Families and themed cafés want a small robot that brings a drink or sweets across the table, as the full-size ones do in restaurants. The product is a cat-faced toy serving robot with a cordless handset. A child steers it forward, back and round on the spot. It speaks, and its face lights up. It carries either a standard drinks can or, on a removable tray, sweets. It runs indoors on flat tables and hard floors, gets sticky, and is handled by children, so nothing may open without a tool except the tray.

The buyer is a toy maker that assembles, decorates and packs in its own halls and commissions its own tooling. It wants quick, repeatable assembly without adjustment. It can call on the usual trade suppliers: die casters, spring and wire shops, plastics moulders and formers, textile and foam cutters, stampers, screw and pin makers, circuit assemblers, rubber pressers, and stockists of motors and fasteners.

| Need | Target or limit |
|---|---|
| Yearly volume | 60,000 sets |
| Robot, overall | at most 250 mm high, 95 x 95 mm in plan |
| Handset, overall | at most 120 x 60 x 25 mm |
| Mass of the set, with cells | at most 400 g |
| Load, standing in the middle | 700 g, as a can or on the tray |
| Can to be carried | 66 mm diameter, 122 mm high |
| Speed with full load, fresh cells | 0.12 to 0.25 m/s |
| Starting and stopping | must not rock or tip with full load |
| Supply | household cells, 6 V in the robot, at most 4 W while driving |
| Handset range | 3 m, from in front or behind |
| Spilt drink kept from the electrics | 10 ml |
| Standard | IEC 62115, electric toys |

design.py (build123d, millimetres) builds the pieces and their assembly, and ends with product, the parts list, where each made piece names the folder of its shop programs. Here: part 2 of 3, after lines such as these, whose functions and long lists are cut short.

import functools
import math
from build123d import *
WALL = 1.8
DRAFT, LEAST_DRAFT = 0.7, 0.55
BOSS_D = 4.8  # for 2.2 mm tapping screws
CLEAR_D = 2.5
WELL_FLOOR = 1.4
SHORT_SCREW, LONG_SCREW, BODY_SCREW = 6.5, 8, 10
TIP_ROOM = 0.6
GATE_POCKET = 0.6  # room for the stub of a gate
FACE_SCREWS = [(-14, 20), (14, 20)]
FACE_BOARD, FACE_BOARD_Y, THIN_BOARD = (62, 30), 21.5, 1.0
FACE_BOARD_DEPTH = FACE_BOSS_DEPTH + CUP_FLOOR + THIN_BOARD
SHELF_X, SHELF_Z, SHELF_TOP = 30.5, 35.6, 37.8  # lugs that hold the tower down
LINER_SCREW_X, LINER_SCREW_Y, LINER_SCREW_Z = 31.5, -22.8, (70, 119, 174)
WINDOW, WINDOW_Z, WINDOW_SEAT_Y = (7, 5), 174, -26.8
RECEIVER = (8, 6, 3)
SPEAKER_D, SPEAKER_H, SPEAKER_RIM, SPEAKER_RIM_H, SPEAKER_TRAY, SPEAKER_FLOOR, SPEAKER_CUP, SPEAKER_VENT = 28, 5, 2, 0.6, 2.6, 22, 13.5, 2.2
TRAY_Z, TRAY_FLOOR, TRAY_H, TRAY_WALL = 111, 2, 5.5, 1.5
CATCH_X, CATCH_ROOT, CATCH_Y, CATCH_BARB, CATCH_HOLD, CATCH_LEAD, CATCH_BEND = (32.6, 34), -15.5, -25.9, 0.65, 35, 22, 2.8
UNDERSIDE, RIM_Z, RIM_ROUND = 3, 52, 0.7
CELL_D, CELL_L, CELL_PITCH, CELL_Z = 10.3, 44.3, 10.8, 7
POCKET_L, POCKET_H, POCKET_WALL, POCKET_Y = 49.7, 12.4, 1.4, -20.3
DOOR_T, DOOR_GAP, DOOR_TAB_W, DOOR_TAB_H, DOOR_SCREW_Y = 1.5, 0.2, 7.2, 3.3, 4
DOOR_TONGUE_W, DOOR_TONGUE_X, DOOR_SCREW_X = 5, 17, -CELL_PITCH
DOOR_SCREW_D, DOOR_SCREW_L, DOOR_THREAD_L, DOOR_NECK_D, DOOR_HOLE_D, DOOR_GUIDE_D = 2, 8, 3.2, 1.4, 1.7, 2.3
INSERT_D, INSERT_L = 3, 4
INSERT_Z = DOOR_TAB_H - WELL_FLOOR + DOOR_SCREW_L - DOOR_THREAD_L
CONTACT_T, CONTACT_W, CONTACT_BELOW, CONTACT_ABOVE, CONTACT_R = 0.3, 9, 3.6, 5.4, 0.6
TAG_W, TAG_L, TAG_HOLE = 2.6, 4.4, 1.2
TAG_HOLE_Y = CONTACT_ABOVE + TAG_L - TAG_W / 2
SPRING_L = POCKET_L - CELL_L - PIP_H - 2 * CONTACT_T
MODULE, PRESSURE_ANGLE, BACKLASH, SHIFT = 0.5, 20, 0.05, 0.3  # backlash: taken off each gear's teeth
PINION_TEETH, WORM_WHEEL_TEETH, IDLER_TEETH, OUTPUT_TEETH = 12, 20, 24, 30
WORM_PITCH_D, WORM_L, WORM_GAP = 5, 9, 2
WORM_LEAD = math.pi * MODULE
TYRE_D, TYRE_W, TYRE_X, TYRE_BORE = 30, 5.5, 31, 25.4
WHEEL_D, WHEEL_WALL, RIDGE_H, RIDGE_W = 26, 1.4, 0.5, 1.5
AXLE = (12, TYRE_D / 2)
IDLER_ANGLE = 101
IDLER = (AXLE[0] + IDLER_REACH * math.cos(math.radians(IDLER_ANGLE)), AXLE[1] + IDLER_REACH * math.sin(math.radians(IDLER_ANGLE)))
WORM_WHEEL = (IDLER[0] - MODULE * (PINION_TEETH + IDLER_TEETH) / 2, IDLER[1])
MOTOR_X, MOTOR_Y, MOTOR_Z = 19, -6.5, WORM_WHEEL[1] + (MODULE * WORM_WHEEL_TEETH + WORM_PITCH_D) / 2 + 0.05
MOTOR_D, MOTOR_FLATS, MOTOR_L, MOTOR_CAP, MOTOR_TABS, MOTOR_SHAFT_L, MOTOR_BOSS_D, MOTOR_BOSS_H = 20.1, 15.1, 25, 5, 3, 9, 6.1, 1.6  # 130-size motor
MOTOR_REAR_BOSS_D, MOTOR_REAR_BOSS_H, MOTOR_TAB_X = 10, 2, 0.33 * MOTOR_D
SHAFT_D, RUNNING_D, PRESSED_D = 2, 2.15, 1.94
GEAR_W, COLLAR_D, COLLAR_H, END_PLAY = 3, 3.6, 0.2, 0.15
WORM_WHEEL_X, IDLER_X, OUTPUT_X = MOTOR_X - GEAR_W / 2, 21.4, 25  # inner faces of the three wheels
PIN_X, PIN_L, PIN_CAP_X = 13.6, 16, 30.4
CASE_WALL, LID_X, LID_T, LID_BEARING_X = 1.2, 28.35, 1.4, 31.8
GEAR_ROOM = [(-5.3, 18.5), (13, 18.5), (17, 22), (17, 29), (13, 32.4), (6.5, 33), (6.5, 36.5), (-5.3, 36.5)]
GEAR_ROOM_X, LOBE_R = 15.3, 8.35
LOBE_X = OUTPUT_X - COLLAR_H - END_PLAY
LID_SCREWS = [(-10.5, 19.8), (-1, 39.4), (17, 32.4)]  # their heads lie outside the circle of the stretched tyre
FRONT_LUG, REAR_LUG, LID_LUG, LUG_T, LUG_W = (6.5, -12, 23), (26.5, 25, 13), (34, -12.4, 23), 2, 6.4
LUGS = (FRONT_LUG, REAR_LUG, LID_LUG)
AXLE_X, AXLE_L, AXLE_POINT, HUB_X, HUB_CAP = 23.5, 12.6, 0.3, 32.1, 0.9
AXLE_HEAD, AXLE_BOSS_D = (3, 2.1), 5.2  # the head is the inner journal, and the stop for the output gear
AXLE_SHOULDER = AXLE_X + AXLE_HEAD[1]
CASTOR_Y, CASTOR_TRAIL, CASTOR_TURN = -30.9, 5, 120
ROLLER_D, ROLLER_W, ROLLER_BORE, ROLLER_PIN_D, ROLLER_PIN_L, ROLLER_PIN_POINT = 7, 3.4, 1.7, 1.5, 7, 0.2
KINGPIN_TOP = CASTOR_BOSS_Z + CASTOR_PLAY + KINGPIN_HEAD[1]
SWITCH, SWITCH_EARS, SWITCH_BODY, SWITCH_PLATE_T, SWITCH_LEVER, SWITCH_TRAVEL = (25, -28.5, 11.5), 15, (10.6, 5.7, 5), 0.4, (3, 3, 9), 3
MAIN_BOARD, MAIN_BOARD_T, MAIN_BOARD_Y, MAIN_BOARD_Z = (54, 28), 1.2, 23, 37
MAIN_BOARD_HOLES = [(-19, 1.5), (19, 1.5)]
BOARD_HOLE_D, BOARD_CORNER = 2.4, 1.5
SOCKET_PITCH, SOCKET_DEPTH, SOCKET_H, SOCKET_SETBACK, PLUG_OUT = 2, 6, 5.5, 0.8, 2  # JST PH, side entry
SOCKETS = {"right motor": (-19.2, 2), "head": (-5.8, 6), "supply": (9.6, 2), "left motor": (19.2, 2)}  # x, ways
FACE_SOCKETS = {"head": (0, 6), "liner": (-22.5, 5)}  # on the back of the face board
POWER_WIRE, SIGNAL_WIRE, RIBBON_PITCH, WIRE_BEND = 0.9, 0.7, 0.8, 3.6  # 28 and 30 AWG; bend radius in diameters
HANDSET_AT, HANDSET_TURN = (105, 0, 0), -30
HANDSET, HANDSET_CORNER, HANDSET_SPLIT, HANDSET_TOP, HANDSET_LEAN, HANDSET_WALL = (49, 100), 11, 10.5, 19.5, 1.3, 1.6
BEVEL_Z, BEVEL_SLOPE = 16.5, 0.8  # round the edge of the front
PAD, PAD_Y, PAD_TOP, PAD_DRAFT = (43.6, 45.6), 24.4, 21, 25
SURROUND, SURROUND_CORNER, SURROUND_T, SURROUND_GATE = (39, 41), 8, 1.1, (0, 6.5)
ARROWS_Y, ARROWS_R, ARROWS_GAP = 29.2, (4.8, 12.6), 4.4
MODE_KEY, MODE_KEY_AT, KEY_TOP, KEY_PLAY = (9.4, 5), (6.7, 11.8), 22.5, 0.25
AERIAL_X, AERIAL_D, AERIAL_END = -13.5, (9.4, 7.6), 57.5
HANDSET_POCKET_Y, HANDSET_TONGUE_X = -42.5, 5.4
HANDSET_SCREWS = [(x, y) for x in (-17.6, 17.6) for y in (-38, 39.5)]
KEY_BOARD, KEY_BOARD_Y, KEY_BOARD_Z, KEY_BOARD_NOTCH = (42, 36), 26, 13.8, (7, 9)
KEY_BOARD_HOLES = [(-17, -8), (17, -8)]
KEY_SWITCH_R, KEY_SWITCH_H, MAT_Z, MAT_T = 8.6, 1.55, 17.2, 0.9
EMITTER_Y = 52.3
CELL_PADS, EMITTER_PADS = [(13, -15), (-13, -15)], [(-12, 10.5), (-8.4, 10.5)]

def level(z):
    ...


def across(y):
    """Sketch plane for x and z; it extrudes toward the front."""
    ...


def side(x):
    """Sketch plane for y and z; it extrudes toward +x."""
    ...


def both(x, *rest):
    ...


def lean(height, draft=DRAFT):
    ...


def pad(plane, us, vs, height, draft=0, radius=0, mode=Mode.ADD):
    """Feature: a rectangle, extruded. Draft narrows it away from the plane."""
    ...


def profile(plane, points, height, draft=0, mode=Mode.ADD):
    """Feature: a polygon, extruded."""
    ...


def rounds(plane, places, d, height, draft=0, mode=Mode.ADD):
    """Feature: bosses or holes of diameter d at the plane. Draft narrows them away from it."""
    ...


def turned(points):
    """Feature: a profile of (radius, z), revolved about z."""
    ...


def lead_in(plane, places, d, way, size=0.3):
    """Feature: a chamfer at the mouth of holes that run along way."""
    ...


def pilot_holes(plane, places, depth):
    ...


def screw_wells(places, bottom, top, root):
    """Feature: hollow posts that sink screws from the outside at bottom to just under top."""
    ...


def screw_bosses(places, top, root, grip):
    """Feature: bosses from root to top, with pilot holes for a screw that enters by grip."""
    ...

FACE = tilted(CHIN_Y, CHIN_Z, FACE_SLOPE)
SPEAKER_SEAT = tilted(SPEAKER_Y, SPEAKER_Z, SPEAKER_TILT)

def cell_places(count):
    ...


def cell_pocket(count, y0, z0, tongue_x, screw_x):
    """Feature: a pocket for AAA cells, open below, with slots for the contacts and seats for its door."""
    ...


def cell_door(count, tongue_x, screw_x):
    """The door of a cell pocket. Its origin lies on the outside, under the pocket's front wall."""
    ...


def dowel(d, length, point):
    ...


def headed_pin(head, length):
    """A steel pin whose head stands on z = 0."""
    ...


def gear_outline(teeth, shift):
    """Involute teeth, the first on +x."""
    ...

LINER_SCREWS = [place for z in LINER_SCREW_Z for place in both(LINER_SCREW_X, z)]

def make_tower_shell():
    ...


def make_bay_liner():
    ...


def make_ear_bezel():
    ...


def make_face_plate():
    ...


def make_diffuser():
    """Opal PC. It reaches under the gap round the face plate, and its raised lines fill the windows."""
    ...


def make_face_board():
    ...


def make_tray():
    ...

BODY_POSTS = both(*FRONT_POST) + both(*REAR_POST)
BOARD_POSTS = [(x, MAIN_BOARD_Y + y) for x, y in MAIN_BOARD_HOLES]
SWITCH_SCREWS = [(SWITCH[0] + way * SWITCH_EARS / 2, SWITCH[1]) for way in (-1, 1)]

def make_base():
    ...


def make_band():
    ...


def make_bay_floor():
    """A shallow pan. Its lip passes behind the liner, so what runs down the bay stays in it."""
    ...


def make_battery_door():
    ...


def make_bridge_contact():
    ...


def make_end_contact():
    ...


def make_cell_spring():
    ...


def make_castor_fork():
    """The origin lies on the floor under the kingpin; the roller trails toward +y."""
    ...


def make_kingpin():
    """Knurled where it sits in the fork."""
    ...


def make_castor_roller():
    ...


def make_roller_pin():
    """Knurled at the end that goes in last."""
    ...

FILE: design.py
def make_main_board():
    with BuildPart() as board:
        with BuildSketch():
            RectangleRounded(*MAIN_BOARD, BOARD_CORNER)
            with Locations(*MAIN_BOARD_HOLES):
                Circle(BOARD_HOLE_D / 2, mode=Mode.SUBTRACT)
        extrude(amount=MAIN_BOARD_T)
    return board.part


# Drive

MOTOR_SEAT_X = MOTOR_X - MOTOR_FLATS / 2
MOTOR_ROOM = (MOTOR_Y - MOTOR_L - 0.17, MOTOR_Y + 0.17), (MOTOR_Z - MOTOR_D / 2 - 0.17, MOTOR_Z + MOTOR_D / 2 + 0.17)
WORM_WHEEL_END = IDLER_X + GEAR_W + 0.2  # outer face of the worm wheel's pinion


def gear_case_outside():
    """The four outlines of the case at its rim, each with the x that it reaches inward to."""
    with BuildSketch(side(LID_X)) as motor:
        with Locations(tuple(sum(pair) / 2 for pair in MOTOR_ROOM)):
            RectangleRounded(*(b - a + 2 * CASE_WALL for a, b in MOTOR_ROOM), CASE_WALL + 0.3)
    with BuildSketch(side(LID_X)) as gears:
        Polygon(*GEAR_ROOM, align=None)
        offset(amount=CASE_WALL)
    with BuildSketch(side(LID_X)) as lobe:
        with Locations(AXLE):
            Circle(LOBE_R + CASE_WALL)
    with BuildSketch(side(LID_X)) as ears:
        with Locations(*LID_SCREWS):
            Circle(BOSS_D / 2)
    return [(motor.sketch, MOTOR_SEAT_X - CASE_WALL), (gears.sketch, GEAR_ROOM_X - CASE_WALL), (lobe.sketch, LOBE_X - CASE_WALL), (ears.sketch, LID_X - SHORT_SCREW - 0.3)]


def lug_slot(x, y, z, way):
    """Feature: a screw slot in a lug, which opens along x."""
    rounds(level(z - 0.5), [(x, y)], CLEAR_D, LUG_T + 1, mode=Mode.SUBTRACT)
    profile(level(z - 0.5), [(x, y - CLEAR_D / 2), (x + way * LUG_W, y - CLEAR_D / 2 - 0.3), (x + way * LUG_W, y + CLEAR_D / 2 + 0.3), (x, y + CLEAR_D / 2)], LUG_T + 1, mode=Mode.SUBTRACT)


def motor_slots(mode):
    """Feature: slots in the case's walls for the motor's two bearings and its terminals."""
    front, rear, back = MOTOR_BOSS_D + 0.1, MOTOR_REAR_BOSS_D + 0.2, MOTOR_ROOM[0][0] - 2
    for y, z, wide, deep in ((MOTOR_Y - 1, 0, front, front / 2), (back, 0, rear, rear / 2), (back, 0, 2 * MOTOR_TAB_X + 2.4, 2)):
        pad(side(MOTOR_X - deep), (y, y + 3), (MOTOR_Z + z - wide / 2, MOTOR_Z + z + wide / 2), LID_X - MOTOR_X + deep, -3, mode=mode)


def make_left_gear_case():
    rim = side(LID_X)
    with BuildPart() as case:
        for sketch, x in gear_case_outside():
            for face in sketch.faces():
                extrude(-face, LID_X - x, taper=DRAFT)
        rounds(side(GEAR_ROOM_X), [IDLER, WORM_WHEEL], BOSS_D, PIN_X - CASE_WALL - GEAR_ROOM_X)
        # lugs, slotted toward the side that their half of the mould leaves by
        x, y, z = FRONT_LUG
        more = lean(MOTOR_SEAT_X - 0.5 - x, LEAST_DRAFT)
        pad(side(MOTOR_SEAT_X - 0.5), (y - LUG_W / 2, y + LUG_W / 2), (z - more, z + LUG_T + more), x - LUG_W / 2 - MOTOR_SEAT_X + 0.5, LEAST_DRAFT)
        lug_slot(x, y, z, -1)
        x, y, z = REAR_LUG
        more = lean(LID_X - x, LEAST_DRAFT)
        pad(rim, (AXLE[0] + LOBE_R, y + LUG_W / 2), (z - more, z + LUG_T + more), LOBE_X - CASE_WALL - LID_X, LEAST_DRAFT)
        lug_slot(x, y, z, 1)
        # rooms
        pad(rim, *MOTOR_ROOM, MOTOR_SEAT_X - LID_X, DRAFT, mode=Mode.SUBTRACT)
        profile(rim, GEAR_ROOM, GEAR_ROOM_X - LID_X, DRAFT, Mode.SUBTRACT)
        rounds(rim, [AXLE], 2 * LOBE_R, LOBE_X - LID_X, DRAFT, Mode.SUBTRACT)
        motor_slots(Mode.SUBTRACT)
        for place, x in ((WORM_WHEEL, WORM_WHEEL_X), (IDLER, IDLER_X)):
            seat = x - COLLAR_H - END_PLAY
            rounds(side(seat), [place], BOSS_D - 0.4, GEAR_ROOM_X - seat, -DRAFT)
            rounds(side(seat), [place], PRESSED_D, PIN_X - seat, mode=Mode.SUBTRACT)
            lead_in(side(seat), [place], PRESSED_D, -1)
        seat, bore = AXLE_SHOULDER - END_PLAY, AXLE_HEAD[0] + RUNNING_D - SHAFT_D
        rounds(side(LOBE_X), [AXLE], 2 * LOBE_R - 3, -GATE_POCKET / 2, mode=Mode.SUBTRACT)
        rounds(side(seat), [AXLE], AXLE_BOSS_D, LOBE_X - GATE_POCKET / 2 - seat)  # the axle's bearing reaches into the gear
        rounds(side(seat), [AXLE], bore, LOBE_X - CASE_WALL - seat, mode=Mode.SUBTRACT)
        lead_in(side(seat), [AXLE], bore, -1, 0.15)
        pilot_holes(rim, LID_SCREWS, LID_T - SHORT_SCREW - TIP_ROOM)
    return case.part


def make_left_gear_lid():
    inner, outer = side(LID_X), side(LID_X + LID_T)
    with BuildPart() as lid:
        for sketch, _ in gear_case_outside():
            extrude(sketch, LID_T)
        rounds(outer, [AXLE], BOSS_D + 0.4, LID_BEARING_X - LID_X - LID_T)
        rounds(outer, [IDLER, WORM_WHEEL], BOSS_D - 0.4, PIN_CAP_X - LID_X - LID_T)  # caps that shut the two pins in
        x, y, z = LID_LUG
        more = lean(x - LID_X - LID_T, LEAST_DRAFT)
        pad(outer, (y - LUG_W / 2, y + LUG_W / 2), (z - more, z + LUG_T + more), x + BOSS_D / 2 - 0.3 - LID_X - LID_T, LEAST_DRAFT)
        lug_slot(x, y, z, 1)
        seat = WORM_WHEEL_END + COLLAR_H + END_PLAY
        rounds(inner, [WORM_WHEEL], BOSS_D - 0.4, seat - LID_X, 1)
        for y in (MOTOR_Y - 4, MOTOR_Y - MOTOR_L + MOTOR_CAP + 2):  # ribs that hold the motor down
            pad(inner, (y - 0.6, y + 0.6), (MOTOR_Z - 9, MOTOR_Z + 9), MOTOR_X + MOTOR_FLATS / 2 - LID_X)
        rounds(side(LID_BEARING_X), [AXLE], RUNNING_D, LID_X - LID_BEARING_X, mode=Mode.SUBTRACT)
        rounds(outer, [IDLER, WORM_WHEEL], SHAFT_D + 0.06, seat - LID_X - LID_T, mode=Mode.SUBTRACT)
        for place, x in ((AXLE, LID_X), (IDLER, LID_X), (WORM_WHEEL, seat)):
            lead_in(side(x), [place], RUNNING_D, 1)
        rounds(inner, LID_SCREWS, CLEAR_D, LID_T, mode=Mode.SUBTRACT)
    return lid.part


def make_right_gear_case():
    with BuildPart() as case:
        mirror(make_left_gear_case(), about=Plane.YZ)
    return case.part


def make_right_gear_lid():
    with BuildPart() as lid:
        mirror(make_left_gear_lid(), about=Plane.YZ)
    return lid.part


def make_worm():
    """Single start, right-handed. At z = 0 the groove lies on +x."""
    tip, root, flank = WORM_PITCH_D / 2 + MODULE, WORM_PITCH_D / 2 - 1.2 * MODULE, math.tan(math.radians(PRESSURE_ANGLE))
    half = lambda r: WORM_LEAD / 4 + BACKLASH / 2 + (r - WORM_PITCH_D / 2) * flank
    with BuildPart() as groove:
        with BuildSketch(Plane.XZ):
            Polygon((root, -half(root)), (tip + 0.1, -half(tip + 0.1)), (tip + 0.1, half(tip + 0.1)), (root, half(root)), align=None)
        sweep(path=Edge.make_helix(WORM_LEAD, WORM_LEAD, WORM_PITCH_D / 2), is_frenet=True)
    with BuildPart() as worm:
        Cylinder(tip, WORM_L, rotation=(0, 0, 100), align=(Align.CENTER, Align.CENTER, Align.MIN))
        for turn in range(-1, math.ceil(WORM_L / WORM_LEAD) + 1):
            add(groove.part.moved(Pos(0, 0, turn * WORM_LEAD)), mode=Mode.SUBTRACT)
        rounds(level(0), [(0, 0)], PRESSED_D, MOTOR_SHAFT_L - WORM_GAP, mode=Mode.SUBTRACT)  # blind: the shaft's end is the stop
        lead_in(level(0), [(0, 0)], PRESSED_D, 1)
    return worm.part


def gear(teeth, shift, length, bore):
    """A wheel from z = 0, with a pinion on it up to length if that is longer, and a thrust collar at each end."""
    with BuildPart() as wheel:
        extrude(gear_outline(teeth, shift), GEAR_W, dir=(0, 0, 1))
        if length > GEAR_W:
            extrude(gear_outline(PINION_TEETH, SHIFT).moved(Pos(0, 0, GEAR_W)), length - GEAR_W, dir=(0, 0, 1))
        rounds(level(-COLLAR_H), [(0, 0)], COLLAR_D, length + 2 * COLLAR_H)
        rounds(level(-COLLAR_H), [(0, 0)], bore, length + 2 * COLLAR_H, mode=Mode.SUBTRACT)
        for z, way in ((-COLLAR_H, 1), (length + COLLAR_H, -1)):
            lead_in(level(z), [(0, 0)], bore, way)
    return wheel.part


def make_worm_wheel():
    return gear(WORM_WHEEL_TEETH, 0, WORM_WHEEL_END - WORM_WHEEL_X, RUNNING_D)


def make_idler_gear():
    return gear(IDLER_TEETH, -SHIFT, OUTPUT_X + GEAR_W - IDLER_X, RUNNING_D)


def make_output_gear():
    """Pressed on until the floor of its recess meets the axle's head."""
    seat = level(AXLE_SHOULDER - OUTPUT_X)
    with BuildPart() as output:
        add(gear(OUTPUT_TEETH, -SHIFT, GEAR_W, PRESSED_D))
        rounds(seat, [(0, 0)], AXLE_BOSS_D + 0.6, -GEAR_W, mode=Mode.SUBTRACT)
        lead_in(seat, [(0, 0)], PRESSED_D, 1, 0.2)
    return output.part


def make_axle():
    """Knurled under the gear and the wheel."""
    return headed_pin(AXLE_HEAD, AXLE_L)


def make_wheel():
    """z = 0 is the rim's inner side. The bore is blind, and the axle's end is its stop."""
    r, hub, middle, stop = WHEEL_D / 2, HUB_X - TYRE_X, TYRE_W / 2, AXLE_X + AXLE_L - TYRE_X
    web, bore = (middle - WHEEL_WALL / 2, middle + WHEEL_WALL / 2), PRESSED_D / 2
    with BuildPart() as wheel:
        with BuildSketch(Plane.XZ):
            Polygon((bore + 0.3, hub), (BOSS_D / 2, hub), (BOSS_D / 2, web[0]), (r - WHEEL_WALL, web[0]), (r - WHEEL_WALL + 0.1, 0), (r - 0.3, 0), (r, 0.3),
                    (r, middle - RIDGE_W / 2), (r + RIDGE_H, middle - RIDGE_W / 2), (r + RIDGE_H, middle + RIDGE_W / 2), (r, middle + RIDGE_W / 2),
                    (r, TYRE_W - 0.3), (r - 0.3, TYRE_W), (r - WHEEL_WALL + 0.1, TYRE_W), (r - WHEEL_WALL, web[1]), (BOSS_D / 2, web[1]), (BOSS_D / 2 - 0.1, stop + HUB_CAP),
                    (0, stop + HUB_CAP), (0, stop), (bore, stop), (bore, hub + 0.3), align=None)
        revolve(axis=Axis.Z)
    return wheel.part


def make_tyre():
    """Moulded a little small, and stretched over the wheel's ridge."""
    with BuildPart() as tyre:
        Cylinder(TYRE_D / 2, TYRE_W, align=(Align.CENTER, Align.CENTER, Align.MIN))
        fillet(tyre.edges().filter_by(GeomType.CIRCLE), 0.8)
        rounds(level(0), [(0, 0)], TYRE_BORE, TYRE_W, mode=Mode.SUBTRACT)
        rounds(level((TYRE_W - RIDGE_W) / 2), [(0, 0)], WHEEL_D + 2 * RIDGE_H, RIDGE_W, mode=Mode.SUBTRACT)
    return tyre.part


# Handset

MODE_KEYS = both(*MODE_KEY_AT)
KEY_PLACES = [(KEY_SWITCH_R * math.cos(k * math.pi / 2), ARROWS_Y + KEY_SWITCH_R * math.sin(k * math.pi / 2)) for k in range(4)] + MODE_KEYS
KEY_BOARD_POSTS = [(x, KEY_BOARD_Y + y) for x, y in KEY_BOARD_HOLES]
HANDSET_CEILING = MAT_Z + MAT_T


def handset_body(z, inset):
    """Half of the handset, from the seam to z, inset from its skin. The front's edge is bevelled."""
    knee = min(z, BEVEL_Z - inset / 3)
    leaning = inset + HANDSET_LEAN * abs(knee - HANDSET_SPLIT) / HANDSET_SPLIT
    rows = [(HANDSET_SPLIT, inset), (knee, leaning), (z, leaning + (z - knee) * BEVEL_SLOPE)]
    sections = []
    for height, less in rows if z > knee else rows[:2]:
        with BuildSketch(level(height)) as plan:
            RectangleRounded(HANDSET[0] - 2 * less, HANDSET[1] - 2 * less, HANDSET_CORNER - less)
        sections.append(plan.sketch.face().outer_wire())
    return Solid.make_loft(sections, ruled=True)


def aerial(keep, mode):
    """Feature: half of the stub aerial, or of the room for the infrared emitter in it."""
    root, tip, start = AERIAL_D[0] / 2, AERIAL_D[1] / 2, HANDSET[1] / 2 - 2.4
    with BuildPart() as stub:
        with BuildSketch(level(HANDSET_SPLIT).shift_origin((AERIAL_X, 0, HANDSET_SPLIT))) as section:
            if mode == Mode.ADD:
                Polygon((0, start), (root, start), (tip, AERIAL_END), (0, AERIAL_END), align=None)
                fillet(section.vertices().group_by(Axis.Y)[-1].sort_by(Axis.X)[-1], 2)
            else:  # a 3 mm lamp is held by its flange
                Polygon((0, start - 3), (2.9, start - 3), (2.9, EMITTER_Y - 1.2), (1.6, EMITTER_Y - 1.2), (1.6, EMITTER_Y - 0.05), (1.95, EMITTER_Y - 0.05), (1.95, EMITTER_Y + 1.05),
                        (1.55, EMITTER_Y + 1.05), (1.55, AERIAL_END + 1), (0, AERIAL_END + 1), align=None)
        revolve(axis=Axis((AERIAL_X, 0, HANDSET_SPLIT), (0, 1, 0)))
        split(bisect_by=level(HANDSET_SPLIT), keep=keep)
    add(stub.part, mode=mode)


def key_outlines(grow):
    with BuildSketch() as arrows:
        Circle(ARROWS_R[1] + grow)
        Circle(ARROWS_R[0] - grow, mode=Mode.SUBTRACT)
        for turn in (45, -45):
            Rectangle(4 * ARROWS_R[1], ARROWS_GAP - 2 * grow, rotation=turn, mode=Mode.SUBTRACT)
        fillet(arrows.vertices(), 1.2 + grow)
    with BuildSketch() as keys:
        with Locations((0, ARROWS_Y)):
            add(arrows.sketch)
        with Locations(*MODE_KEYS):
            RectangleRounded(MODE_KEY[0] + 2 * grow, MODE_KEY[1] + 2 * grow, 1.2 + grow)
    return keys.sketch


def about_pad(size, less=0):
    return (less - size[0] / 2, size[0] / 2 - less), (PAD_Y + less - size[1] / 2, PAD_Y + size[1] / 2 - less)


def make_handset_front():
    with BuildPart() as front:
        add(handset_body(HANDSET_TOP, 0))
        fillet(front.edges().group_by(Axis.Z)[-1], 1.4)
        foot = lean(HANDSET_TOP - BEVEL_Z, PAD_DRAFT)
        pad(level(BEVEL_Z), *about_pad(PAD, -foot), PAD_TOP - BEVEL_Z, PAD_DRAFT, SURROUND_CORNER + 2 + foot)
        pad(level(PAD_TOP), *about_pad(SURROUND, -0.1), -SURROUND_T, radius=SURROUND_CORNER + 0.1, mode=Mode.SUBTRACT)
        rounds(level(PAD_TOP - SURROUND_T), [SURROUND_GATE], 2.5, -GATE_POCKET, mode=Mode.SUBTRACT)
        aerial(Keep.TOP, Mode.ADD)
        add(handset_body(HANDSET_CEILING, HANDSET_WALL), mode=Mode.SUBTRACT)
        aerial(Keep.TOP, Mode.SUBTRACT)
        extrude(key_outlines(KEY_PLAY).moved(Pos(0, 0, HANDSET_CEILING)), PAD_TOP - HANDSET_CEILING, dir=(0, 0, 1), mode=Mode.SUBTRACT)
        screw_bosses(HANDSET_SCREWS, HANDSET_SPLIT, HANDSET_CEILING, LONG_SCREW - WELL_FLOOR)
    return front.part


def make_handset_back():
    with BuildPart() as lips:  # they locate the front shell
        for way in (-1, 1):
            edge = HANDSET[0] / 2 - HANDSET_WALL
            for y in (-24, 2):
                pad(level(HANDSET_SPLIT), (way * (edge - 1.4), way * (edge + 0.1)), (y - 0.6, y + 0.6), WALL - 0.5 - HANDSET_SPLIT, -DRAFT)
                profile(across(y + 0.6), [(way * (edge - x), HANDSET_SPLIT + z) for x, z in ((1.4, 0), (0.12, 0), (0.4, 2), (1.3, 2))], 1.2)
    with BuildPart() as back:
        add(handset_body(0, 0))
        fillet(back.edges().group_by(Axis.Z)[0], 1.4)
        aerial(Keep.BOTTOM, Mode.ADD)
        add(handset_body(WALL, HANDSET_WALL), mode=Mode.SUBTRACT)
        aerial(Keep.BOTTOM, Mode.SUBTRACT)
        add(lips.part)
        cell_pocket(2, HANDSET_POCKET_Y, 0, HANDSET_TONGUE_X, 0)
        screw_wells(HANDSET_SCREWS, 0, HANDSET_SPLIT, WALL - 0.5)
        screw_bosses(KEY_BOARD_POSTS, KEY_BOARD_Z, WALL, LONG_SCREW + 2)
        rounds(level(KEY_BOARD_Z), both(6, ARROWS_Y + 6), 2.4, WALL - KEY_BOARD_Z, -DRAFT)  # props under the keys
    return back.part


def make_handset_door():
    return cell_door(2, HANDSET_TONGUE_X, 0)


def make_key_surround():
    with BuildPart() as surround:
        pad(level(0), *about_pad(SURROUND), SURROUND_T, radius=SURROUND_CORNER)
        extrude(key_outlines(KEY_PLAY), SURROUND_T, dir=(0, 0, 1), mode=Mode.SUBTRACT)
    return surround.part


def make_key_mat():
    """Each key has a pip over its switch; the web between them springs it back."""
    board_top = KEY_BOARD_Z + THIN_BOARD
    with BuildPart() as mat:
        pad(level(MAT_Z), (-14.5, 14.5), (KEY_BOARD_Y - KEY_BOARD[1] / 2 - 0.4, KEY_BOARD_Y + KEY_BOARD[1] / 2), MAT_T, radius=2)
        extrude(key_outlines(0).moved(Pos(0, 0, HANDSET_CEILING)), KEY_TOP - HANDSET_CEILING, dir=(0, 0, 1))
        fillet(mat.edges().group_by(Axis.Z)[-1], 0.6)
        rounds(level(MAT_Z), KEY_PLACES, 2.6, board_top + KEY_SWITCH_H + 0.2 - MAT_Z)
        rounds(level(MAT_Z), both(12, 15.5) + both(7.5, 42.5), 2, board_top - MAT_Z)  # feet on the board
    return mat.part


def make_key_board():
    with BuildPart() as board:
        with BuildSketch() as shape:
            Rectangle(*KEY_BOARD)
            with Locations(*both(KEY_BOARD[0] / 2, KEY_BOARD[1] / 2)):
                Rectangle(2 * KEY_BOARD_NOTCH[0], 2 * KEY_BOARD_NOTCH[1], mode=Mode.SUBTRACT)
            fillet(shape.vertices(), BOARD_CORNER)
            with Locations(*KEY_BOARD_HOLES):
                Circle(BOARD_HOLE_D / 2, mode=Mode.SUBTRACT)
        extrude(amount=THIN_BOARD)
    return board.part


# Bought parts


def tapping_screw(length):
    with BuildPart() as screw:
        turned([(0, -length), (0.2, -length), (1.1, 1.76 - length), (1.1, 0), (2.1, 0), (2.1, 1.06), (1.4, 1.83), (0, 1.83)])
        for turn in (0, 90):
            with Locations(Location((0, 0, 1.83), (0, 0, turn))):
                Box(2.3, 0.5, 2, mode=Mode.SUBTRACT)
    return screw.part


def make_screw():
    return tapping_screw(SHORT_SCREW)


def make_long_screw():
    return tapping_screw(LONG_SCREW)


def make_body_screw():
    return tapping_screw(BODY_SCREW)


def make_door_screw():
    """A pan head screw, necked between head and thread."""
    r, neck, tip, shoulder = DOOR_SCREW_D / 2, DOOR_NECK_D / 2, -DOOR_SCREW_L, DOOR_THREAD_L - DOOR_SCREW_L
    with BuildPart() as screw:
        turned([(0, tip), (r - 0.25, tip), (r, tip + 0.25), (r, shoulder), (neck, shoulder), (neck, 0), (2, 0), (2, 0.7), (1.2, 1.6), (0, 1.6)])
        for turn in (0, 90):
            with Locations(Location((0, 0, 1.6), (0, 0, turn))):
                Box(2.1, 0.5, 1.8, mode=Mode.SUBTRACT)
    return screw.part


def make_insert():
    with BuildPart() as insert:
        turned([(DOOR_SCREW_D / 2, 0), (INSERT_D / 2, 0), (INSERT_D / 2, -INSERT_L), (DOOR_SCREW_D / 2, -INSERT_L)])
    return insert.part


def make_gear_pin():
    return dowel(SHAFT_D, PIN_L, SHAFT_D / 10)


def make_cell():
    r = CELL_D / 2
    with BuildPart() as cell:
        turned([(0, 0), (r - 0.4, 0), (r, 0.5), (r, CELL_L - 1.7), (r - 0.4, CELL_L - 1.2), (1.85, CELL_L - 1.2), (1.85, CELL_L), (0, CELL_L)])
    return cell.part


def make_motor():
    with BuildPart() as motor:
        for less, top, length in ((0, 0, MOTOR_L - MOTOR_CAP), (1, MOTOR_CAP - MOTOR_L, MOTOR_CAP)):  # can, end cap
            with BuildSketch(level(top)):
                Circle((MOTOR_D - less) / 2)
                Rectangle(MOTOR_D + 1, MOTOR_FLATS - less, mode=Mode.INTERSECT)
            extrude(amount=-length)
        fillet(motor.faces().sort_by(Axis.Z)[-1].edges(), 0.9)
        rounds(level(0), [(0, 0)], MOTOR_BOSS_D, MOTOR_BOSS_H)
        rounds(level(MOTOR_BOSS_H), [(0, 0)], SHAFT_D + 0.04, -2 * MOTOR_BOSS_H - 1, mode=Mode.SUBTRACT)
        rounds(level(-MOTOR_L), [(0, 0)], MOTOR_REAR_BOSS_D, -MOTOR_REAR_BOSS_H)
        for x in (-MOTOR_TAB_X, MOTOR_TAB_X):
            pad(level(-MOTOR_L), (x - 0.2, x + 0.2), (-1, 1), -MOTOR_TABS)
    return motor.part


def make_motor_shaft():
    with BuildPart() as shaft:
        rounds(level(MOTOR_SHAFT_L), [(0, 0)], SHAFT_D, -MOTOR_SHAFT_L - MOTOR_BOSS_H - 0.9)
        chamfer(shaft.edges().group_by(Axis.Z)[-1], 0.2)
    return shaft.part


def make_motor_capacitor():
    """A ceramic disc whose leads reach from terminal to terminal."""
    with BuildPart() as capacitor:
        Cylinder(2, 1.4)
        fillet(capacitor.edges().filter_by(GeomType.CIRCLE), 0.5)
        Cylinder(0.25, 2 * MOTOR_TAB_X - 0.4, rotation=(0, 90, 0))
    return capacitor.part


def make_speaker_basket():
    a, b, g = SPEAKER_D / 2 - SPEAKER_RIM - 0.8, SPEAKER_FLOOR / 2, -SPEAKER_RIM_H
    with BuildPart() as basket:
        with BuildSketch(Plane.XZ):  # 0.5 mm sheet, pressed to a tray with a flat rim
            with BuildLine():
                Polyline((0, -SPEAKER_TRAY), (b, -SPEAKER_TRAY), (a, g), (SPEAKER_D / 2, g), (SPEAKER_D / 2, g - 0.5), (a + 0.5, g - 0.5), (b + 0.4, -SPEAKER_TRAY - 0.5), (0, -SPEAKER_TRAY - 0.5), close=True)
            make_face()
        revolve(axis=Axis.Z)
        with PolarLocations((SPEAKER_CUP + SPEAKER_FLOOR) / 4, 6):
            Cylinder(SPEAKER_VENT / 2, 100, mode=Mode.SUBTRACT)
        with Locations((0, 0, -SPEAKER_H)):
            Cylinder(SPEAKER_CUP / 2, SPEAKER_H - SPEAKER_TRAY, align=(Align.CENTER, Align.CENTER, Align.MIN))  # the magnet in its cup
        fillet(basket.edges().group_by(Axis.Z)[0], 0.5)
    return basket.part


def make_speaker_cone():
    a, g, c = SPEAKER_D / 2 - SPEAKER_RIM, -SPEAKER_RIM_H, SPEAKER_CUP * 0.36
    roll, low = 0.07 * SPEAKER_D, -SPEAKER_TRAY + 0.6
    with BuildPart() as cone:
        with BuildSketch(Plane.XZ):  # rim, roll, cone and dome: one curve drawn twice, 0.25 mm apart
            with BuildLine():
                for up in (0, 0.25):
                    Line((a - 0.02, g + up), (a - 0.8, g + up))
                    ThreePointArc((a - 0.8, g + up), (a - 0.8 - roll / 2, g + up + 0.1 * roll), (a - 0.8 - roll, g + up))
                    Line((a - 0.8 - roll, g + up), (c, low + up))
                    ThreePointArc((c, low + up), (c / 2, low + up + 0.19 * c), (0, low + up + 0.25 * c))
                Line((a - 0.02, g), (a - 0.02, g + 0.25))
                Line((0, low + 0.25 * c), (0, low + 0.25 * c + 0.25))
            make_face()
        revolve(axis=Axis.Z)
    return cone.part


def make_speaker_gasket():
    with BuildPart() as gasket:
        Cylinder(SPEAKER_D / 2, SPEAKER_RIM_H, align=(Align.CENTER, Align.CENTER, Align.MAX))
        Cylinder(SPEAKER_D / 2 - SPEAKER_RIM, SPEAKER_RIM_H, align=(Align.CENTER, Align.CENTER, Align.MAX), mode=Mode.SUBTRACT)
    return gasket.part


def make_speaker_terminals():
    wide = (SPEAKER_FLOOR - SPEAKER_CUP) / 2 - 0.6
    with BuildPart() as terminals:
        with Locations((0, -(SPEAKER_FLOOR + SPEAKER_CUP) / 4, -SPEAKER_TRAY - 0.5)):
            Box(SPEAKER_CUP * 0.38, wide, 0.6, align=(Align.CENTER, Align.CENTER, Align.MAX))
        with Locations((-SPEAKER_CUP * 0.1, -(SPEAKER_FLOOR + SPEAKER_CUP) / 4, -SPEAKER_TRAY - 1.1), (SPEAKER_CUP * 0.1, -(SPEAKER_FLOOR + SPEAKER_CUP) / 4, -SPEAKER_TRAY - 1.1)):
            Cylinder(min(wide, SPEAKER_CUP * 0.2) * 0.4, 0.2, align=(Align.CENTER, Align.CENTER, Align.MAX))  # solder
    return terminals.part


def make_infrared_receiver():
    """Its lens looks toward +z, and its three legs point to +x."""
    wide, high, thick = RECEIVER
    with BuildPart() as receiver:
        pad(level(0), (-wide / 2, wide / 2), (-high / 2, high / 2), -thick)
        with Locations((0, 0, -0.3)):
            Sphere(2.1)
        for y in (-2.5, 0, 2.5):
            pad(level(-1.6), (0, wide / 2 + 3.5), (y - 0.25, y + 0.25), -0.4)
    return receiver.part


def make_infrared_emitter():
    with BuildPart() as emitter:
        turned([(0, 0), (1.9, 0), (1.9, 1), (1.5, 1), (1.5, 3.66), (0, 3.66)])
        with Locations((0, 0, 3.66)):
            Sphere(1.5, 0, 90, align=(Align.CENTER, Align.CENTER, Align.MIN))
        for x in (-1.25, 1.25):
            pad(level(0), (x - 0.25, x + 0.25), (-0.25, 0.25), -4)
    return emitter.part


def make_power_switch():
    """Its plate lies on z = 0, the lever points to -z."""
    long, wide, high = SWITCH_BODY
    with BuildPart() as switch:
        pad(level(0), (-SWITCH_EARS / 2 - 2.3, SWITCH_EARS / 2 + 2.3), (-wide / 2, wide / 2), SWITCH_PLATE_T, radius=1.5)
        pad(level(0), (-long / 2, long / 2), (-wide / 2, wide / 2), high)
        rounds(level(0), both(SWITCH_EARS / 2, 0), CLEAR_D - 0.1, SWITCH_PLATE_T, mode=Mode.SUBTRACT)
        slot = (SWITCH_LEVER[0] + SWITCH_TRAVEL) / 2, SWITCH_LEVER[1] / 2 + 0.05
        pad(level(0), (-slot[0], slot[0]), (-slot[1], slot[1]), 2.05, mode=Mode.SUBTRACT)
        for x in (-3, 0, 3):
            pad(level(high), (x - 0.2, x + 0.2), (-0.7, 0.7), 3)
    return switch.part


def make_switch_lever():
    with BuildPart() as lever:
        pad(level(2), (-SWITCH_LEVER[0] / 2, SWITCH_LEVER[0] / 2), (-SWITCH_LEVER[1] / 2, SWITCH_LEVER[1] / 2), -SWITCH_LEVER[2] - 2)
    return lever.part


def plug_body(ways, start, end, mode):
    """Feature: a JST PH housing along y, with its key on top."""
    half = (ways - 1) * SOCKET_PITCH / 2 + (1.52 if mode == Mode.ADD else 1.5)  # it holds by friction
    profile(across(end), [(-half, 1), (half, 1), (half, 4.4), (0.6, 4.4), (0.6, 5), (-0.6, 5), (-0.6, 4.4), (-half, 4.4)], end - start, mode=mode)


def socket(ways):
    """Its mouth lies on y = 0 and looks toward -y."""
    half = (ways - 1) * SOCKET_PITCH / 2
    with BuildPart() as housing:
        pad(level(0), (-half - 2.95, half + 2.95), (0, SOCKET_DEPTH), SOCKET_H)
        plug_body(ways, 0, SOCKET_DEPTH - 1.15, Mode.SUBTRACT)
        for k in range(ways):
            pad(level(0), (k * SOCKET_PITCH - half - 0.25, k * SOCKET_PITCH - half + 0.25), (SOCKET_DEPTH, SOCKET_DEPTH + 2.6), 0.5)
    return housing.part


def plug(ways):
    with BuildPart() as housing:
        plug_body(ways, -PLUG_OUT, SOCKET_DEPTH - 1.15, Mode.ADD)
    return housing.part


def make_two_way_socket():
    return socket(2)


def make_two_way_plug():
    return plug(2)


def make_head_socket():
    return socket(SOCKETS["head"][1])


def make_head_plug():
    return plug(SOCKETS["head"][1])


def make_liner_socket():
    return socket(FACE_SOCKETS["liner"][1])


def make_liner_plug():
    return plug(FACE_SOCKETS["liner"][1])


# Where the copies go

SIDES = {"left": 1, "right": -1}
UP, DOWN, FRONT, REAR = [0, 0, 1], [0, 0, -1], [0, -1, 0], [0, 1, 0]
ON_FACE = FACE.location
ON_HANDSET = Location(HANDSET_AT, (0, 0, HANDSET_TURN))
ON_CASTOR = Location((0, CASTOR_Y, 0), (0, 0, CASTOR_TURN))
ON_ROLLER = ON_CASTOR * Location((0, CASTOR_TRAIL, ROLLER_D / 2), (0, 90, 0))
ON_SPEAKER = SPEAKER_SEAT.location * Rot(0, 180, 0)
ON_FACE_BOARD = {name: ON_FACE * Location((x, FACE_BOARD_Y - FACE_BOARD[1] / 2 + SOCKET_SETBACK, -FACE_BOARD_DEPTH), (0, 180, 0)) for name, (x, _) in FACE_SOCKETS.items()}
BOARD_TOP, BOARD_EDGE = MAIN_BOARD_Z + MAIN_BOARD_T, MAIN_BOARD_Y - MAIN_BOARD[1] / 2 + SOCKET_SETBACK

# Each gear is turned so that a tooth of its mate lies in a gap
OUTPUT_TURN = IDLER_ANGLE
IDLER_TURN = IDLER_ANGLE + 180 + 180 / PINION_TEETH
WORM_WHEEL_TURN = 180 / PINION_TEETH - IDLER_TEETH / PINION_TEETH * ((IDLER_TURN - 180) % (360 / IDLER_TEETH))
WORM_GROOVE_Y = WORM_WHEEL[0] - MODULE * WORM_WHEEL_TEETH / 2 * math.radians((WORM_WHEEL_TURN - 90) % (360 / WORM_WHEEL_TEETH))
WORM_TURN = 180 - 360 * (WORM_GROOVE_Y - MOTOR_Y - WORM_GAP) / WORM_LEAD


def aimed(origin, z_dir, x_dir=(1, 0, 0)):
    return Plane(origin, x_dir, z_dir).location


def on_shafts(x, *places, turn=0):
    """Left, then right; z points outward."""
    return [aimed((way * x, *place), (way, 0, 0), REAR) * Rot(0, 0, way * turn) for way in SIDES.values() for place in places]

def in_pocket(count, y0, z0, screw_x, frame=Location()):
    """Cells in series, each with a spring at its minus end; both tags stand at the rear wall."""
    def on_wall(x, way, out=0):
        return frame * aimed((x, y0 + POCKET_L * (way < 0) + way * out, z0 + CELL_Z), (0, way, 0), (-way, 0, 0))

    cells = [(x, (-1) ** k) for k, x in enumerate(cell_places(count))]
    return {"cells": [on_wall(x, way, CONTACT_T + SPRING_L) for x, way in cells], "springs": [on_wall(x, way, CONTACT_T) for x, way in cells],
            "bridges": [on_wall(x - CELL_PITCH / 2, way) for x, way in cells[:-1]], "ends": [on_wall(cells[k][0], -1) for k in (0, -1)],
            "screws": [frame * aimed((screw_x, y0 + POCKET_L + DOOR_SCREW_Y, z0 + DOOR_TAB_H - WELL_FLOOR), DOWN)],
            "inserts": [frame * Pos(screw_x, y0 + POCKET_L + DOOR_SCREW_Y, z0 + INSERT_Z + INSERT_L)]}


def wire(colour, d, *corners, frame=Location()):
    """A lead that runs straight from corner to corner, and round each."""
    points = [(frame * Pos(Vector(corner))).position for corner in corners]
    ways = [(b - a).normalized() for a, b in zip(points, points[1:])]
    through = [(points[0], ways[0])]
    for corner, before, after in zip(points[1:], ways, ways[1:]):
        cut = WIRE_BEND * d * math.tan(math.radians(before.get_angle(after)) / 2)
        through += [(corner - before * cut, before), (corner + after * cut, after)]
    return {"d": d, "finish": f"{colour} plastic", "through": [["frame", list(point), list(way)] for point, way in [*through, (points[-1], ways[-1])]]}


def plug_way(name, number):
    """Where a lead enters its plug."""
    x, ways = SOCKETS[name]
    x += (number - (ways + 1) / 2) * SOCKET_PITCH
    return x, BOARD_EDGE - PLUG_OUT, BOARD_TOP + 2.8


def base_wires():
    tag_x, tag_y, tag_z = cell_places(4)[0] - TAG_W / 2, POCKET_Y + POCKET_L - CONTACT_T / 2, UNDERSIDE + CELL_Z + TAG_HOLE_Y
    pole_x, pole_y, pole_z = SWITCH[0], SWITCH[1] + 0.7, SWITCH[2] + SWITCH_BODY[2] + 2
    (x1, y, z), (x2, _, _) = plug_way("supply", 1), plug_way("supply", 2)
    wires = [wire("red", POWER_WIRE, (tag_x, tag_y, tag_z), (2.4, tag_y, tag_z), (2.4, -19, pole_z), (pole_x, -19, pole_z), (pole_x, pole_y, pole_z)),
             wire("red", POWER_WIRE, (pole_x + 3, pole_y, pole_z), (pole_x + 3, -17.4, pole_z + 1.2), (1.2, -17.4, pole_z + 1.2), (1.2, -4, pole_z + 1.2), (x1, 3, 27), (x1, 3, z), (x1, y, z)),
             wire("black", POWER_WIRE, (-tag_x, tag_y, tag_z), (0, tag_y, tag_z), (0, 14, tag_z), (x2, 3, 24), (x2, 3, z), (x2, y, z))]
    for name, way in SIDES.items():
        for number, colour, up, lane in ((1, "red", 1, 8.6), (2, "black", -1, 7.4)):
            x, y, z = plug_way(f"{name} motor", number if way > 0 else 3 - number)
            tab_y, tab_z, cross_y = MOTOR_Y - MOTOR_L - MOTOR_TABS + 0.7, MOTOR_Z + up * MOTOR_TAB_X, -2.6 + 1.2 * (number - 1)
            rise = [(way * lane, -28, tab_z), (way * lane, -12, z + 1.4)] if up < 0 else [(way * lane, -20, tab_z), (way * lane, -12, z + 1.4)]
            wires.append(wire(colour, POWER_WIRE, (way * (MOTOR_X - 1), tab_y, tab_z), (way * lane, tab_y, tab_z), *rise, (way * lane, cross_y, z + 1.4), (x, cross_y, z + (number - 1) * 1.4), (x, y, z)))
    return wires


def face_way(name, lane, ahead=0):
    """A point ahead of a plug on the face board; its lanes count toward +x."""
    ways = FACE_SOCKETS[name][1]
    return tuple((ON_FACE_BOARD[name] * Pos(((ways - 1) / 2 - lane) * SOCKET_PITCH, -PLUG_OUT - ahead, 2.8)).position)


def head_wires():
    """A ribbon of six, with a plug at each end. It hangs in a loop, passes ahead of the floor's lip and climbs between the shell's ribs."""
    climb = [(-7, 26), (-26, 26), (-26, 41), (-35.6, 41), (-35.6, 50.4), (-33.6, 54), (-33.1, 70), (-33.1, 162)]
    wires = []
    for k, colour in enumerate(("red", "black", "yellow", "white", "white", "blue")):
        x, y, z = plug_way("head", k + 1)
        lane = RIBBON_PITCH * (k - 2.5)
        wires.append(wire(colour, SIGNAL_WIRE, (x, y, z), (x, 4.5, z), (lane, lane / 2 - 2, z), (lane, climb[0][0], z), *[(lane, *corner) for corner in climb], face_way("head", k, 4.5), face_way("head", k)))
    return wires


def liner_wires():
    """Three leads of the receiver and two of the speaker end in one plug. Their loops let it be plugged in before the liner goes home."""
    on_speaker = lambda x, y, z: tuple(SPEAKER_SEAT.from_local_coords((x, y, z)))
    leg_x, leg_y, loop_y = -RECEIVER[0] / 2 - 3.5, WINDOW_SEAT_Y - 1.8, -32.4
    wires = []
    for k, colour in enumerate(("yellow", "black", "red", "white", "white")):
        ahead, down_y, up_x, low = face_way("liner", k, 2.5), -29.9 - 0.4 * k, leg_x - 2.6 - RIBBON_PITCH * k, 148 + k
        if k < 3:
            z = WINDOW_Z + 2.5 * (k - 1)
            end = [(up_x, leg_y, z), (leg_x, leg_y, z)]
        else:
            x, y = 1.2 - 2.4 * (k - 3), k - 19.5
            end = [(up_x, leg_y, 176), on_speaker(up_x, y, 0.5), on_speaker(x, y, 3.5), on_speaker(x, 0.4 - SPEAKER_FLOOR / 2, 3.5)]
        wires.append(wire(colour, SIGNAL_WIRE, face_way("liner", k), ahead, (ahead[0], down_y, 165), (ahead[0], down_y, low), (up_x, loop_y, low), (up_x, loop_y, 158), *end))
    return wires


def handset_wires():
    tag_y, tag_z = HANDSET_POCKET_Y + POCKET_L - CONTACT_T / 2, CELL_Z + TAG_HOLE_Y
    wires = []
    for colour, tag_x, (x, y) in zip(("red", "black"), cell_places(2), CELL_PADS):
        start = tag_x + math.copysign(TAG_W / 2, x)
        wires.append(wire(colour, SIGNAL_WIRE, (start, tag_y, tag_z), (x, tag_y, tag_z), (x, KEY_BOARD_Y + y, KEY_BOARD_Z + THIN_BOARD + 0.35), frame=ON_HANDSET))
    for colour, leg, (x, y) in zip(("red", "black"), (-1.25, 1.25), EMITTER_PADS):
        start = (AERIAL_X + leg, EMITTER_Y - 4, HANDSET_SPLIT)
        wires.append(wire(colour, SIGNAL_WIRE, start, (start[0], start[1] - 1.5, start[2]), (x, start[1] - 6, start[2] + 1), (x, KEY_BOARD_Y + y, KEY_BOARD_Z - 0.3), frame=ON_HANDSET))
    return wires


def copies(name, *numbers):
    return [f"{name}-{number}" for number in numbers]


def put(what, way, travel, **more):
    return {"put": [what] if isinstance(what, str) else what, "from": list(way), "travel": travel, **more}


def gearbox_steps(name, n):
    out, pins, screws = [SIDES[name], 0, 0], (2 * n - 1, 2 * n), range(3 * n - 2, 3 * n + 1)
    return [{"group": f"{name} motor", "steps": [{"put": [f"Motor-{n}", f"Motor shaft-{n}"]}, put(f"Worm-{n}", REAR, 12), put(f"Motor capacitor-{n}", out, 12)]},
            {"group": f"{name} axle", "steps": [{"put": [f"Axle-{n}"]}, put(f"Output gear-{n}", out, 12)]},
            {"group": f"{name} wheel", "steps": [{"put": [f"Wheel-{n}"]}, put(f"Tyre-{n}", out, 8)]},
            {"group": f"{name} gearbox", "steps": [
                {"put": [f"{name.title()} gear case-1"]}, put(copies("Gear pin", *pins), out, 18), put(f"@{name} motor", out, 20), put(f"Worm wheel-{n}", out, 15), put(f"Idler gear-{n}", out, 12),
                put(f"@{name} axle", out, 10), put(f"{name.title()} gear lid-1", out, 12), put(copies("Lid screw", *screws), out, 10), put(f"@{name} wheel", out, 8)]}]


def contact_steps(pairs):
    return [{"group": f"sprung {contact}", "steps": [{"put": [contact]}, put(spring, way, 6)]} for spring, contact, way in pairs]


def door_step(name, frame, y0, z0):
    """The door goes in toe first, and is swung shut."""
    facing = lambda way: list((Location((0, 0, 0), frame.orientation) * Pos(*way)).position)
    return {"put": [name], "turn": {"at": list((frame * Pos(0, y0 - POCKET_WALL, z0 + WALL)).position), "axis": facing((1, 0, 0)), "angle": -15},
            "path": [facing((0, 3.2, -0.86)), [0, 0, -15]]}


if __name__ == "__main__":
    tower_shell, bay_liner, bay_floor, tray = make_tower_shell(), make_bay_liner(), make_bay_floor(), make_tray()
    ear_bezel, face_plate, diffuser, face_board = make_ear_bezel(), make_face_plate(), make_diffuser(), make_face_board()
    base, band, battery_door, main_board = make_base(), make_band(), make_battery_door(), make_main_board()
    bridge_contact, end_contact, cell_spring, cell = make_bridge_contact(), make_end_contact(), make_cell_spring(), make_cell()
    castor_fork, castor_roller, roller_pin, kingpin = make_castor_fork(), make_castor_roller(), make_roller_pin(), make_kingpin()
    left_gear_case, left_gear_lid, right_gear_case, right_gear_lid = make_left_gear_case(), make_left_gear_lid(), make_right_gear_case(), make_right_gear_lid()
    motor, motor_shaft, motor_capacitor = make_motor(), make_motor_shaft(), make_motor_capacitor()
    worm, worm_wheel, idler_gear, output_gear = make_worm(), make_worm_wheel(), make_idler_gear(), make_output_gear()
    gear_pin, axle, wheel, tyre = make_gear_pin(), make_axle(), make_wheel(), make_tyre()
    speaker_basket, speaker_cone, speaker_gasket, speaker_terminals = make_speaker_basket(), make_speaker_cone(), make_speaker_gasket(), make_speaker_terminals()
    infrared_receiver, power_switch, switch_lever = make_infrared_receiver(), make_power_switch(), make_switch_lever()
    two_way_socket, two_way_plug, head_socket, head_plug = make_two_way_socket(), make_two_way_plug(), make_head_socket(), make_head_plug()
    liner_socket, liner_plug = make_liner_socket(), make_liner_plug()
    handset_front, handset_back, handset_door = make_handset_front(), make_handset_back(), make_handset_door()
    key_surround, key_mat, key_board, infrared_emitter = make_key_surround(), make_key_mat(), make_key_board(), make_infrared_emitter()
    screw, long_screw, body_screw, door_screw, insert = make_screw(), make_long_screw(), make_body_screw(), make_door_screw(), make_insert()

    pockets = in_pocket(4, POCKET_Y, UNDERSIDE, DOOR_SCREW_X), in_pocket(2, HANDSET_POCKET_Y, 0, 0, ON_HANDSET)
    motors = [aimed((way * MOTOR_X, MOTOR_Y, MOTOR_Z), REAR, UP) for way in SIDES.values()]
    sockets = {name: Pos(x, BOARD_EDGE, BOARD_TOP) for name, (x, _) in SOCKETS.items()}
    two_ways = [sockets[name] for name in ("left motor", "right motor", "supply")]

    assembly = Compound(children=[
        Location() * base,  # Base-1
        Location() * band,  # Band-1
        Location() * tower_shell,  # Tower shell-1
        Location() * bay_liner,  # Bay liner-1
        Location() * bay_floor,  # Bay floor-1
        Pos(0, 0, TRAY_Z) * tray,  # Tray-1
        ON_FACE * ear_bezel,  # Ear bezel-1
        ON_FACE * face_plate,  # Face plate-1
        ON_FACE * diffuser,  # Diffuser-1
        ON_FACE * Pos(0, FACE_BOARD_Y, -FACE_BOARD_DEPTH) * face_board,  # Face board-1
        *[ON_FACE * aimed((x, y, -FACE_BOARD_DEPTH), DOWN) * screw for x, y in FACE_SCREWS],  # Face screw
        ON_SPEAKER * speaker_basket,  # Speaker basket-1
        ON_SPEAKER * speaker_cone,  # Speaker cone-1
        ON_SPEAKER * speaker_gasket,  # Speaker gasket-1
        ON_SPEAKER * speaker_terminals,  # Speaker terminals-1
        aimed((0, WINDOW_SEAT_Y, WINDOW_Z), REAR, (-1, 0, 0)) * infrared_receiver,  # Infrared receiver-1
        *[aimed((x, LINER_SCREW_Y, z), REAR) * screw for x, z in LINER_SCREWS],  # Liner screw
        *[aimed((x, y, SHELF_Z - WELL_FLOOR), DOWN) * body_screw for x, y in BODY_POSTS],  # Body screw
        Location() * left_gear_case,  # Left gear case-1
        Location() * left_gear_lid,  # Left gear lid-1
        Location() * right_gear_case,  # Right gear case-1
        Location() * right_gear_lid,  # Right gear lid-1
        *[place * motor for place in motors],  # Motor
        *[place * motor_shaft for place in motors],  # Motor shaft
        *[place * Pos(0, 0, -MOTOR_L - MOTOR_TABS + 0.25) * motor_capacitor for place in motors],  # Motor capacitor
        *[place * Location((0, 0, WORM_GAP), (0, 0, WORM_TURN)) * worm for place in motors],  # Worm
        *[place * gear_pin for place in on_shafts(PIN_X, WORM_WHEEL, IDLER)],  # Gear pin
        *[place * worm_wheel for place in on_shafts(WORM_WHEEL_X, WORM_WHEEL, turn=WORM_WHEEL_TURN)],  # Worm wheel
        *[place * idler_gear for place in on_shafts(IDLER_X, IDLER, turn=IDLER_TURN)],  # Idler gear
        *[place * output_gear for place in on_shafts(OUTPUT_X, AXLE, turn=OUTPUT_TURN)],  # Output gear
        *[place * axle for place in on_shafts(AXLE_X, AXLE)],  # Axle
        *[place * wheel for place in on_shafts(TYRE_X, AXLE)],  # Wheel
        *[place * tyre for place in on_shafts(TYRE_X, AXLE)],  # Tyre
        *[place * screw for place in on_shafts(LID_X + LID_T, *LID_SCREWS)],  # Lid screw
        *[Pos(way * x, y, z + LUG_T) * screw for way in SIDES.values() for x, y, z in LUGS],  # Gearbox screw
        ON_CASTOR * castor_fork,  # Castor fork-1
        ON_ROLLER * castor_roller,  # Castor roller-1
        ON_ROLLER * Pos(0, 0, -ROLLER_PIN_L / 2) * roller_pin,  # Roller pin-1
        ON_CASTOR * aimed((0, 0, KINGPIN_TOP), DOWN) * kingpin,  # Kingpin-1
        Pos(0, MAIN_BOARD_Y, MAIN_BOARD_Z) * main_board,  # Main board-1
        *[Pos(x, y, BOARD_TOP) * screw for x, y in BOARD_POSTS],  # Board screw
        *[place * two_way_socket for place in two_ways],  # Two-way socket
        *[place * two_way_plug for place in two_ways],  # Two-way plug
        *[place * head_socket for place in (sockets["head"], ON_FACE_BOARD["head"])],  # Head socket
        *[place * head_plug for place in (sockets["head"], ON_FACE_BOARD["head"])],  # Head plug
        ON_FACE_BOARD["liner"] * liner_socket,  # Liner socket-1
        ON_FACE_BOARD["liner"] * liner_plug,  # Liner plug-1
        Pos(*SWITCH) * power_switch,  # Power switch-1
        Pos(*SWITCH) * Pos(SWITCH_TRAVEL / 2, 0, 0) * switch_lever,  # Switch lever-1
        *[Pos(x, y, SWITCH[2] + SWITCH_PLATE_T) * screw for x, y in SWITCH_SCREWS],  # Switch screw
        *[place * bridge_contact for pocket in pockets for place in pocket["bridges"]],  # Bridge contact
        *[place * end_contact for pocket in pockets for place in pocket["ends"]],  # End contact
        *[place * cell_spring for pocket in pockets for place in pocket["springs"]],  # Cell spring
        *[place * cell for pocket in pockets for place in pocket["cells"]],  # Cell
        Pos(0, POCKET_Y, UNDERSIDE) * battery_door,  # Battery door-1
        *[place * door_screw for pocket in pockets for place in pocket["screws"]],  # Door screw
        *[place * insert for pocket in pockets for place in pocket["inserts"]],  # Door insert
        ON_HANDSET * handset_back,  # Handset back-1
        ON_HANDSET * handset_front,  # Handset front-1
        ON_HANDSET * Pos(0, HANDSET_POCKET_Y, 0) * handset_door,  # Handset door-1
        ON_HANDSET * Pos(0, 0, PAD_TOP - SURROUND_T) * key_surround,  # Key surround-1
        ON_HANDSET * key_mat,  # Key mat-1
        ON_HANDSET * Pos(0, KEY_BOARD_Y, KEY_BOARD_Z) * key_board,  # Key board-1
        ON_HANDSET * aimed((AERIAL_X, EMITTER_Y, HANDSET_SPLIT), REAR) * infrared_emitter,  # Infrared emitter-1
        *[ON_HANDSET * Pos(x, y, KEY_BOARD_Z + THIN_BOARD) * screw for x, y in KEY_BOARD_POSTS],  # Key board screw
        *[ON_HANDSET * aimed((x, y, HANDSET_SPLIT - WELL_FLOOR), DOWN) * long_screw for x, y in HANDSET_SCREWS],  # Handset screw
    ])

    def made(material, finish, *names):
        return {name: {"folder": name.lower().replace(" ", "_"), "material": material, "finish": finish} for name in names}

    def bought(what, *names, **more):
        return {name: {"bought": what, **more} for name in names}

    white, black = "#f7f7f5 plastic", "#17171a plastic"
    motor_name, speaker_name, switch_name = "small brushed DC motor 130, 6 V, 12500 rpm, knurled shaft", "small loudspeaker 28 x 5, 8 ohm, 0.5 W", "slide switch with ears, 3 mm travel, 3 A"
    face_out, face_in = list(FACE.z_dir), list(-FACE.z_dir)
    to_face_board = [list(FACE.y_dir * -5), list(FACE.z_dir * -6), [0, 80, 0]]
    handset_rear = list(Vector(REAR).rotate(Axis.Z, HANDSET_TURN))
    handset_fore = [-v for v in handset_rear]
    roller_axis = list(Vector(1, 0, 0).rotate(Axis.Z, CASTOR_TURN))
    sprung = [("Cell spring-1", "Bridge contact-1", REAR), ("Cell spring-2", "Bridge contact-2", FRONT), ("Cell spring-3", "Bridge contact-3", REAR), ("Cell spring-4", "End contact-2", FRONT),
              ("Cell spring-5", "Bridge contact-4", handset_rear), ("Cell spring-6", "End contact-4", handset_fore)]
    numbered = list(enumerate(SIDES, 1))
    catches = {f"{name} catch": CATCH_BEND for name in SIDES}

    product = {
        "name": "Cat-faced toy serving robot",
        "yearly": 60000,
        "pieces": {
            **made("ABS", white, "Tower shell", "Base", "Battery door", "Handset front", "Handset back", "Handset door"),
            **made("ABS", black, "Bay liner", "Bay floor", "Tray", "Ear bezel", "Key surround"),
            **made("ABS", "#2c2c30 plastic", "Band"),
            **made("acetal (POM)", "#2c2c30 plastic", "Left gear case", "Left gear lid", "Right gear case", "Right gear lid"),
            **made("PC", "#232329 plastic", "Face plate"),
            **made("PC", "#4652ff translucent plastic", "Diffuser"),
            **made("acetal (POM)", "#efede4 plastic", "Worm", "Worm wheel", "Idler gear", "Output gear", "Wheel", "Castor fork", "Castor roller"),
            **made("rubber NR", "black rubber", "Tyre"),
            **made("silicone", white, "Key mat"),
            **made("cold-heading steel C10C", "nickel", "Axle", "Kingpin", "Roller pin"),
            **made("brass C260", "nickel", "Bridge contact", "End contact"),
            **made("spring steel", "nickel", "Cell spring"),
            **made("FR4", "green", "Main board", "Key board"),
            **made("FR4", "white", "Face board"),
            **bought(f"TAPPING 2.2x{SHORT_SCREW}", "Face screw", "Liner screw", "Lid screw", "Gearbox screw", "Board screw", "Switch screw", "Key board screw"),
            **bought(f"TAPPING 2.2x{LONG_SCREW}", "Handset screw"),
            **bought(f"TAPPING 2.2x{BODY_SCREW}", "Body screw"),
            **bought(f"captive pan head screw M{DOOR_SCREW_D} x {DOOR_SCREW_L}, necked", "Door screw", finish="nickel", material="steel", grams=0.25,
                     threads=[{"male": True, "d": DOOR_SCREW_D, "pitch": 0.4, "from": [0, 0, DOOR_THREAD_L - DOOR_SCREW_L], "to": [0, 0, -DOOR_SCREW_L]}]),
            **bought(f"INSERT M{DOOR_SCREW_D}x{INSERT_L}", "Door insert"),
            **bought(f"ISO2338 {SHAFT_D}x{PIN_L}", "Gear pin"),
            **bought("CELL AAA", "Cell", grams=11.5),
            **bought(motor_name, "Motor", finish="zinc steel", material="steel", grams=16.6),
            **bought(motor_name, "Motor shaft", finish="steel", material="steel", grams=0.27),
            **bought("ceramic disc capacitor 100 nF 50 V", "Motor capacitor", finish="#c8873a plastic", material="ceramic", grams=0.1),
            **bought(speaker_name, "Speaker basket", finish="zinc steel", material="zinc steel", grams=5.2),
            **bought(speaker_name, "Speaker cone", finish="black", material="paper or polyester film", grams=0.16, flexible=True),
            **bought(speaker_name, "Speaker gasket", finish="grey", material="grey board", grams=0.08),
            **bought(speaker_name, "Speaker terminals", finish="green", material="epoxy board with solder pads", grams=0.03),
            **bought("infrared receiver module 38 kHz, 3.3 V", "Infrared receiver", finish=black, material="epoxy", grams=0.4),
            **bought("infrared LED 3 mm, 940 nm, 100 mA, 0.15 W", "Infrared emitter", finish="clear", material="epoxy", grams=0.15),
            **bought(switch_name, "Power switch", finish="zinc steel", material="steel", grams=1.2),
            **bought(switch_name, "Switch lever", finish=black, material="PA6", grams=0.1),
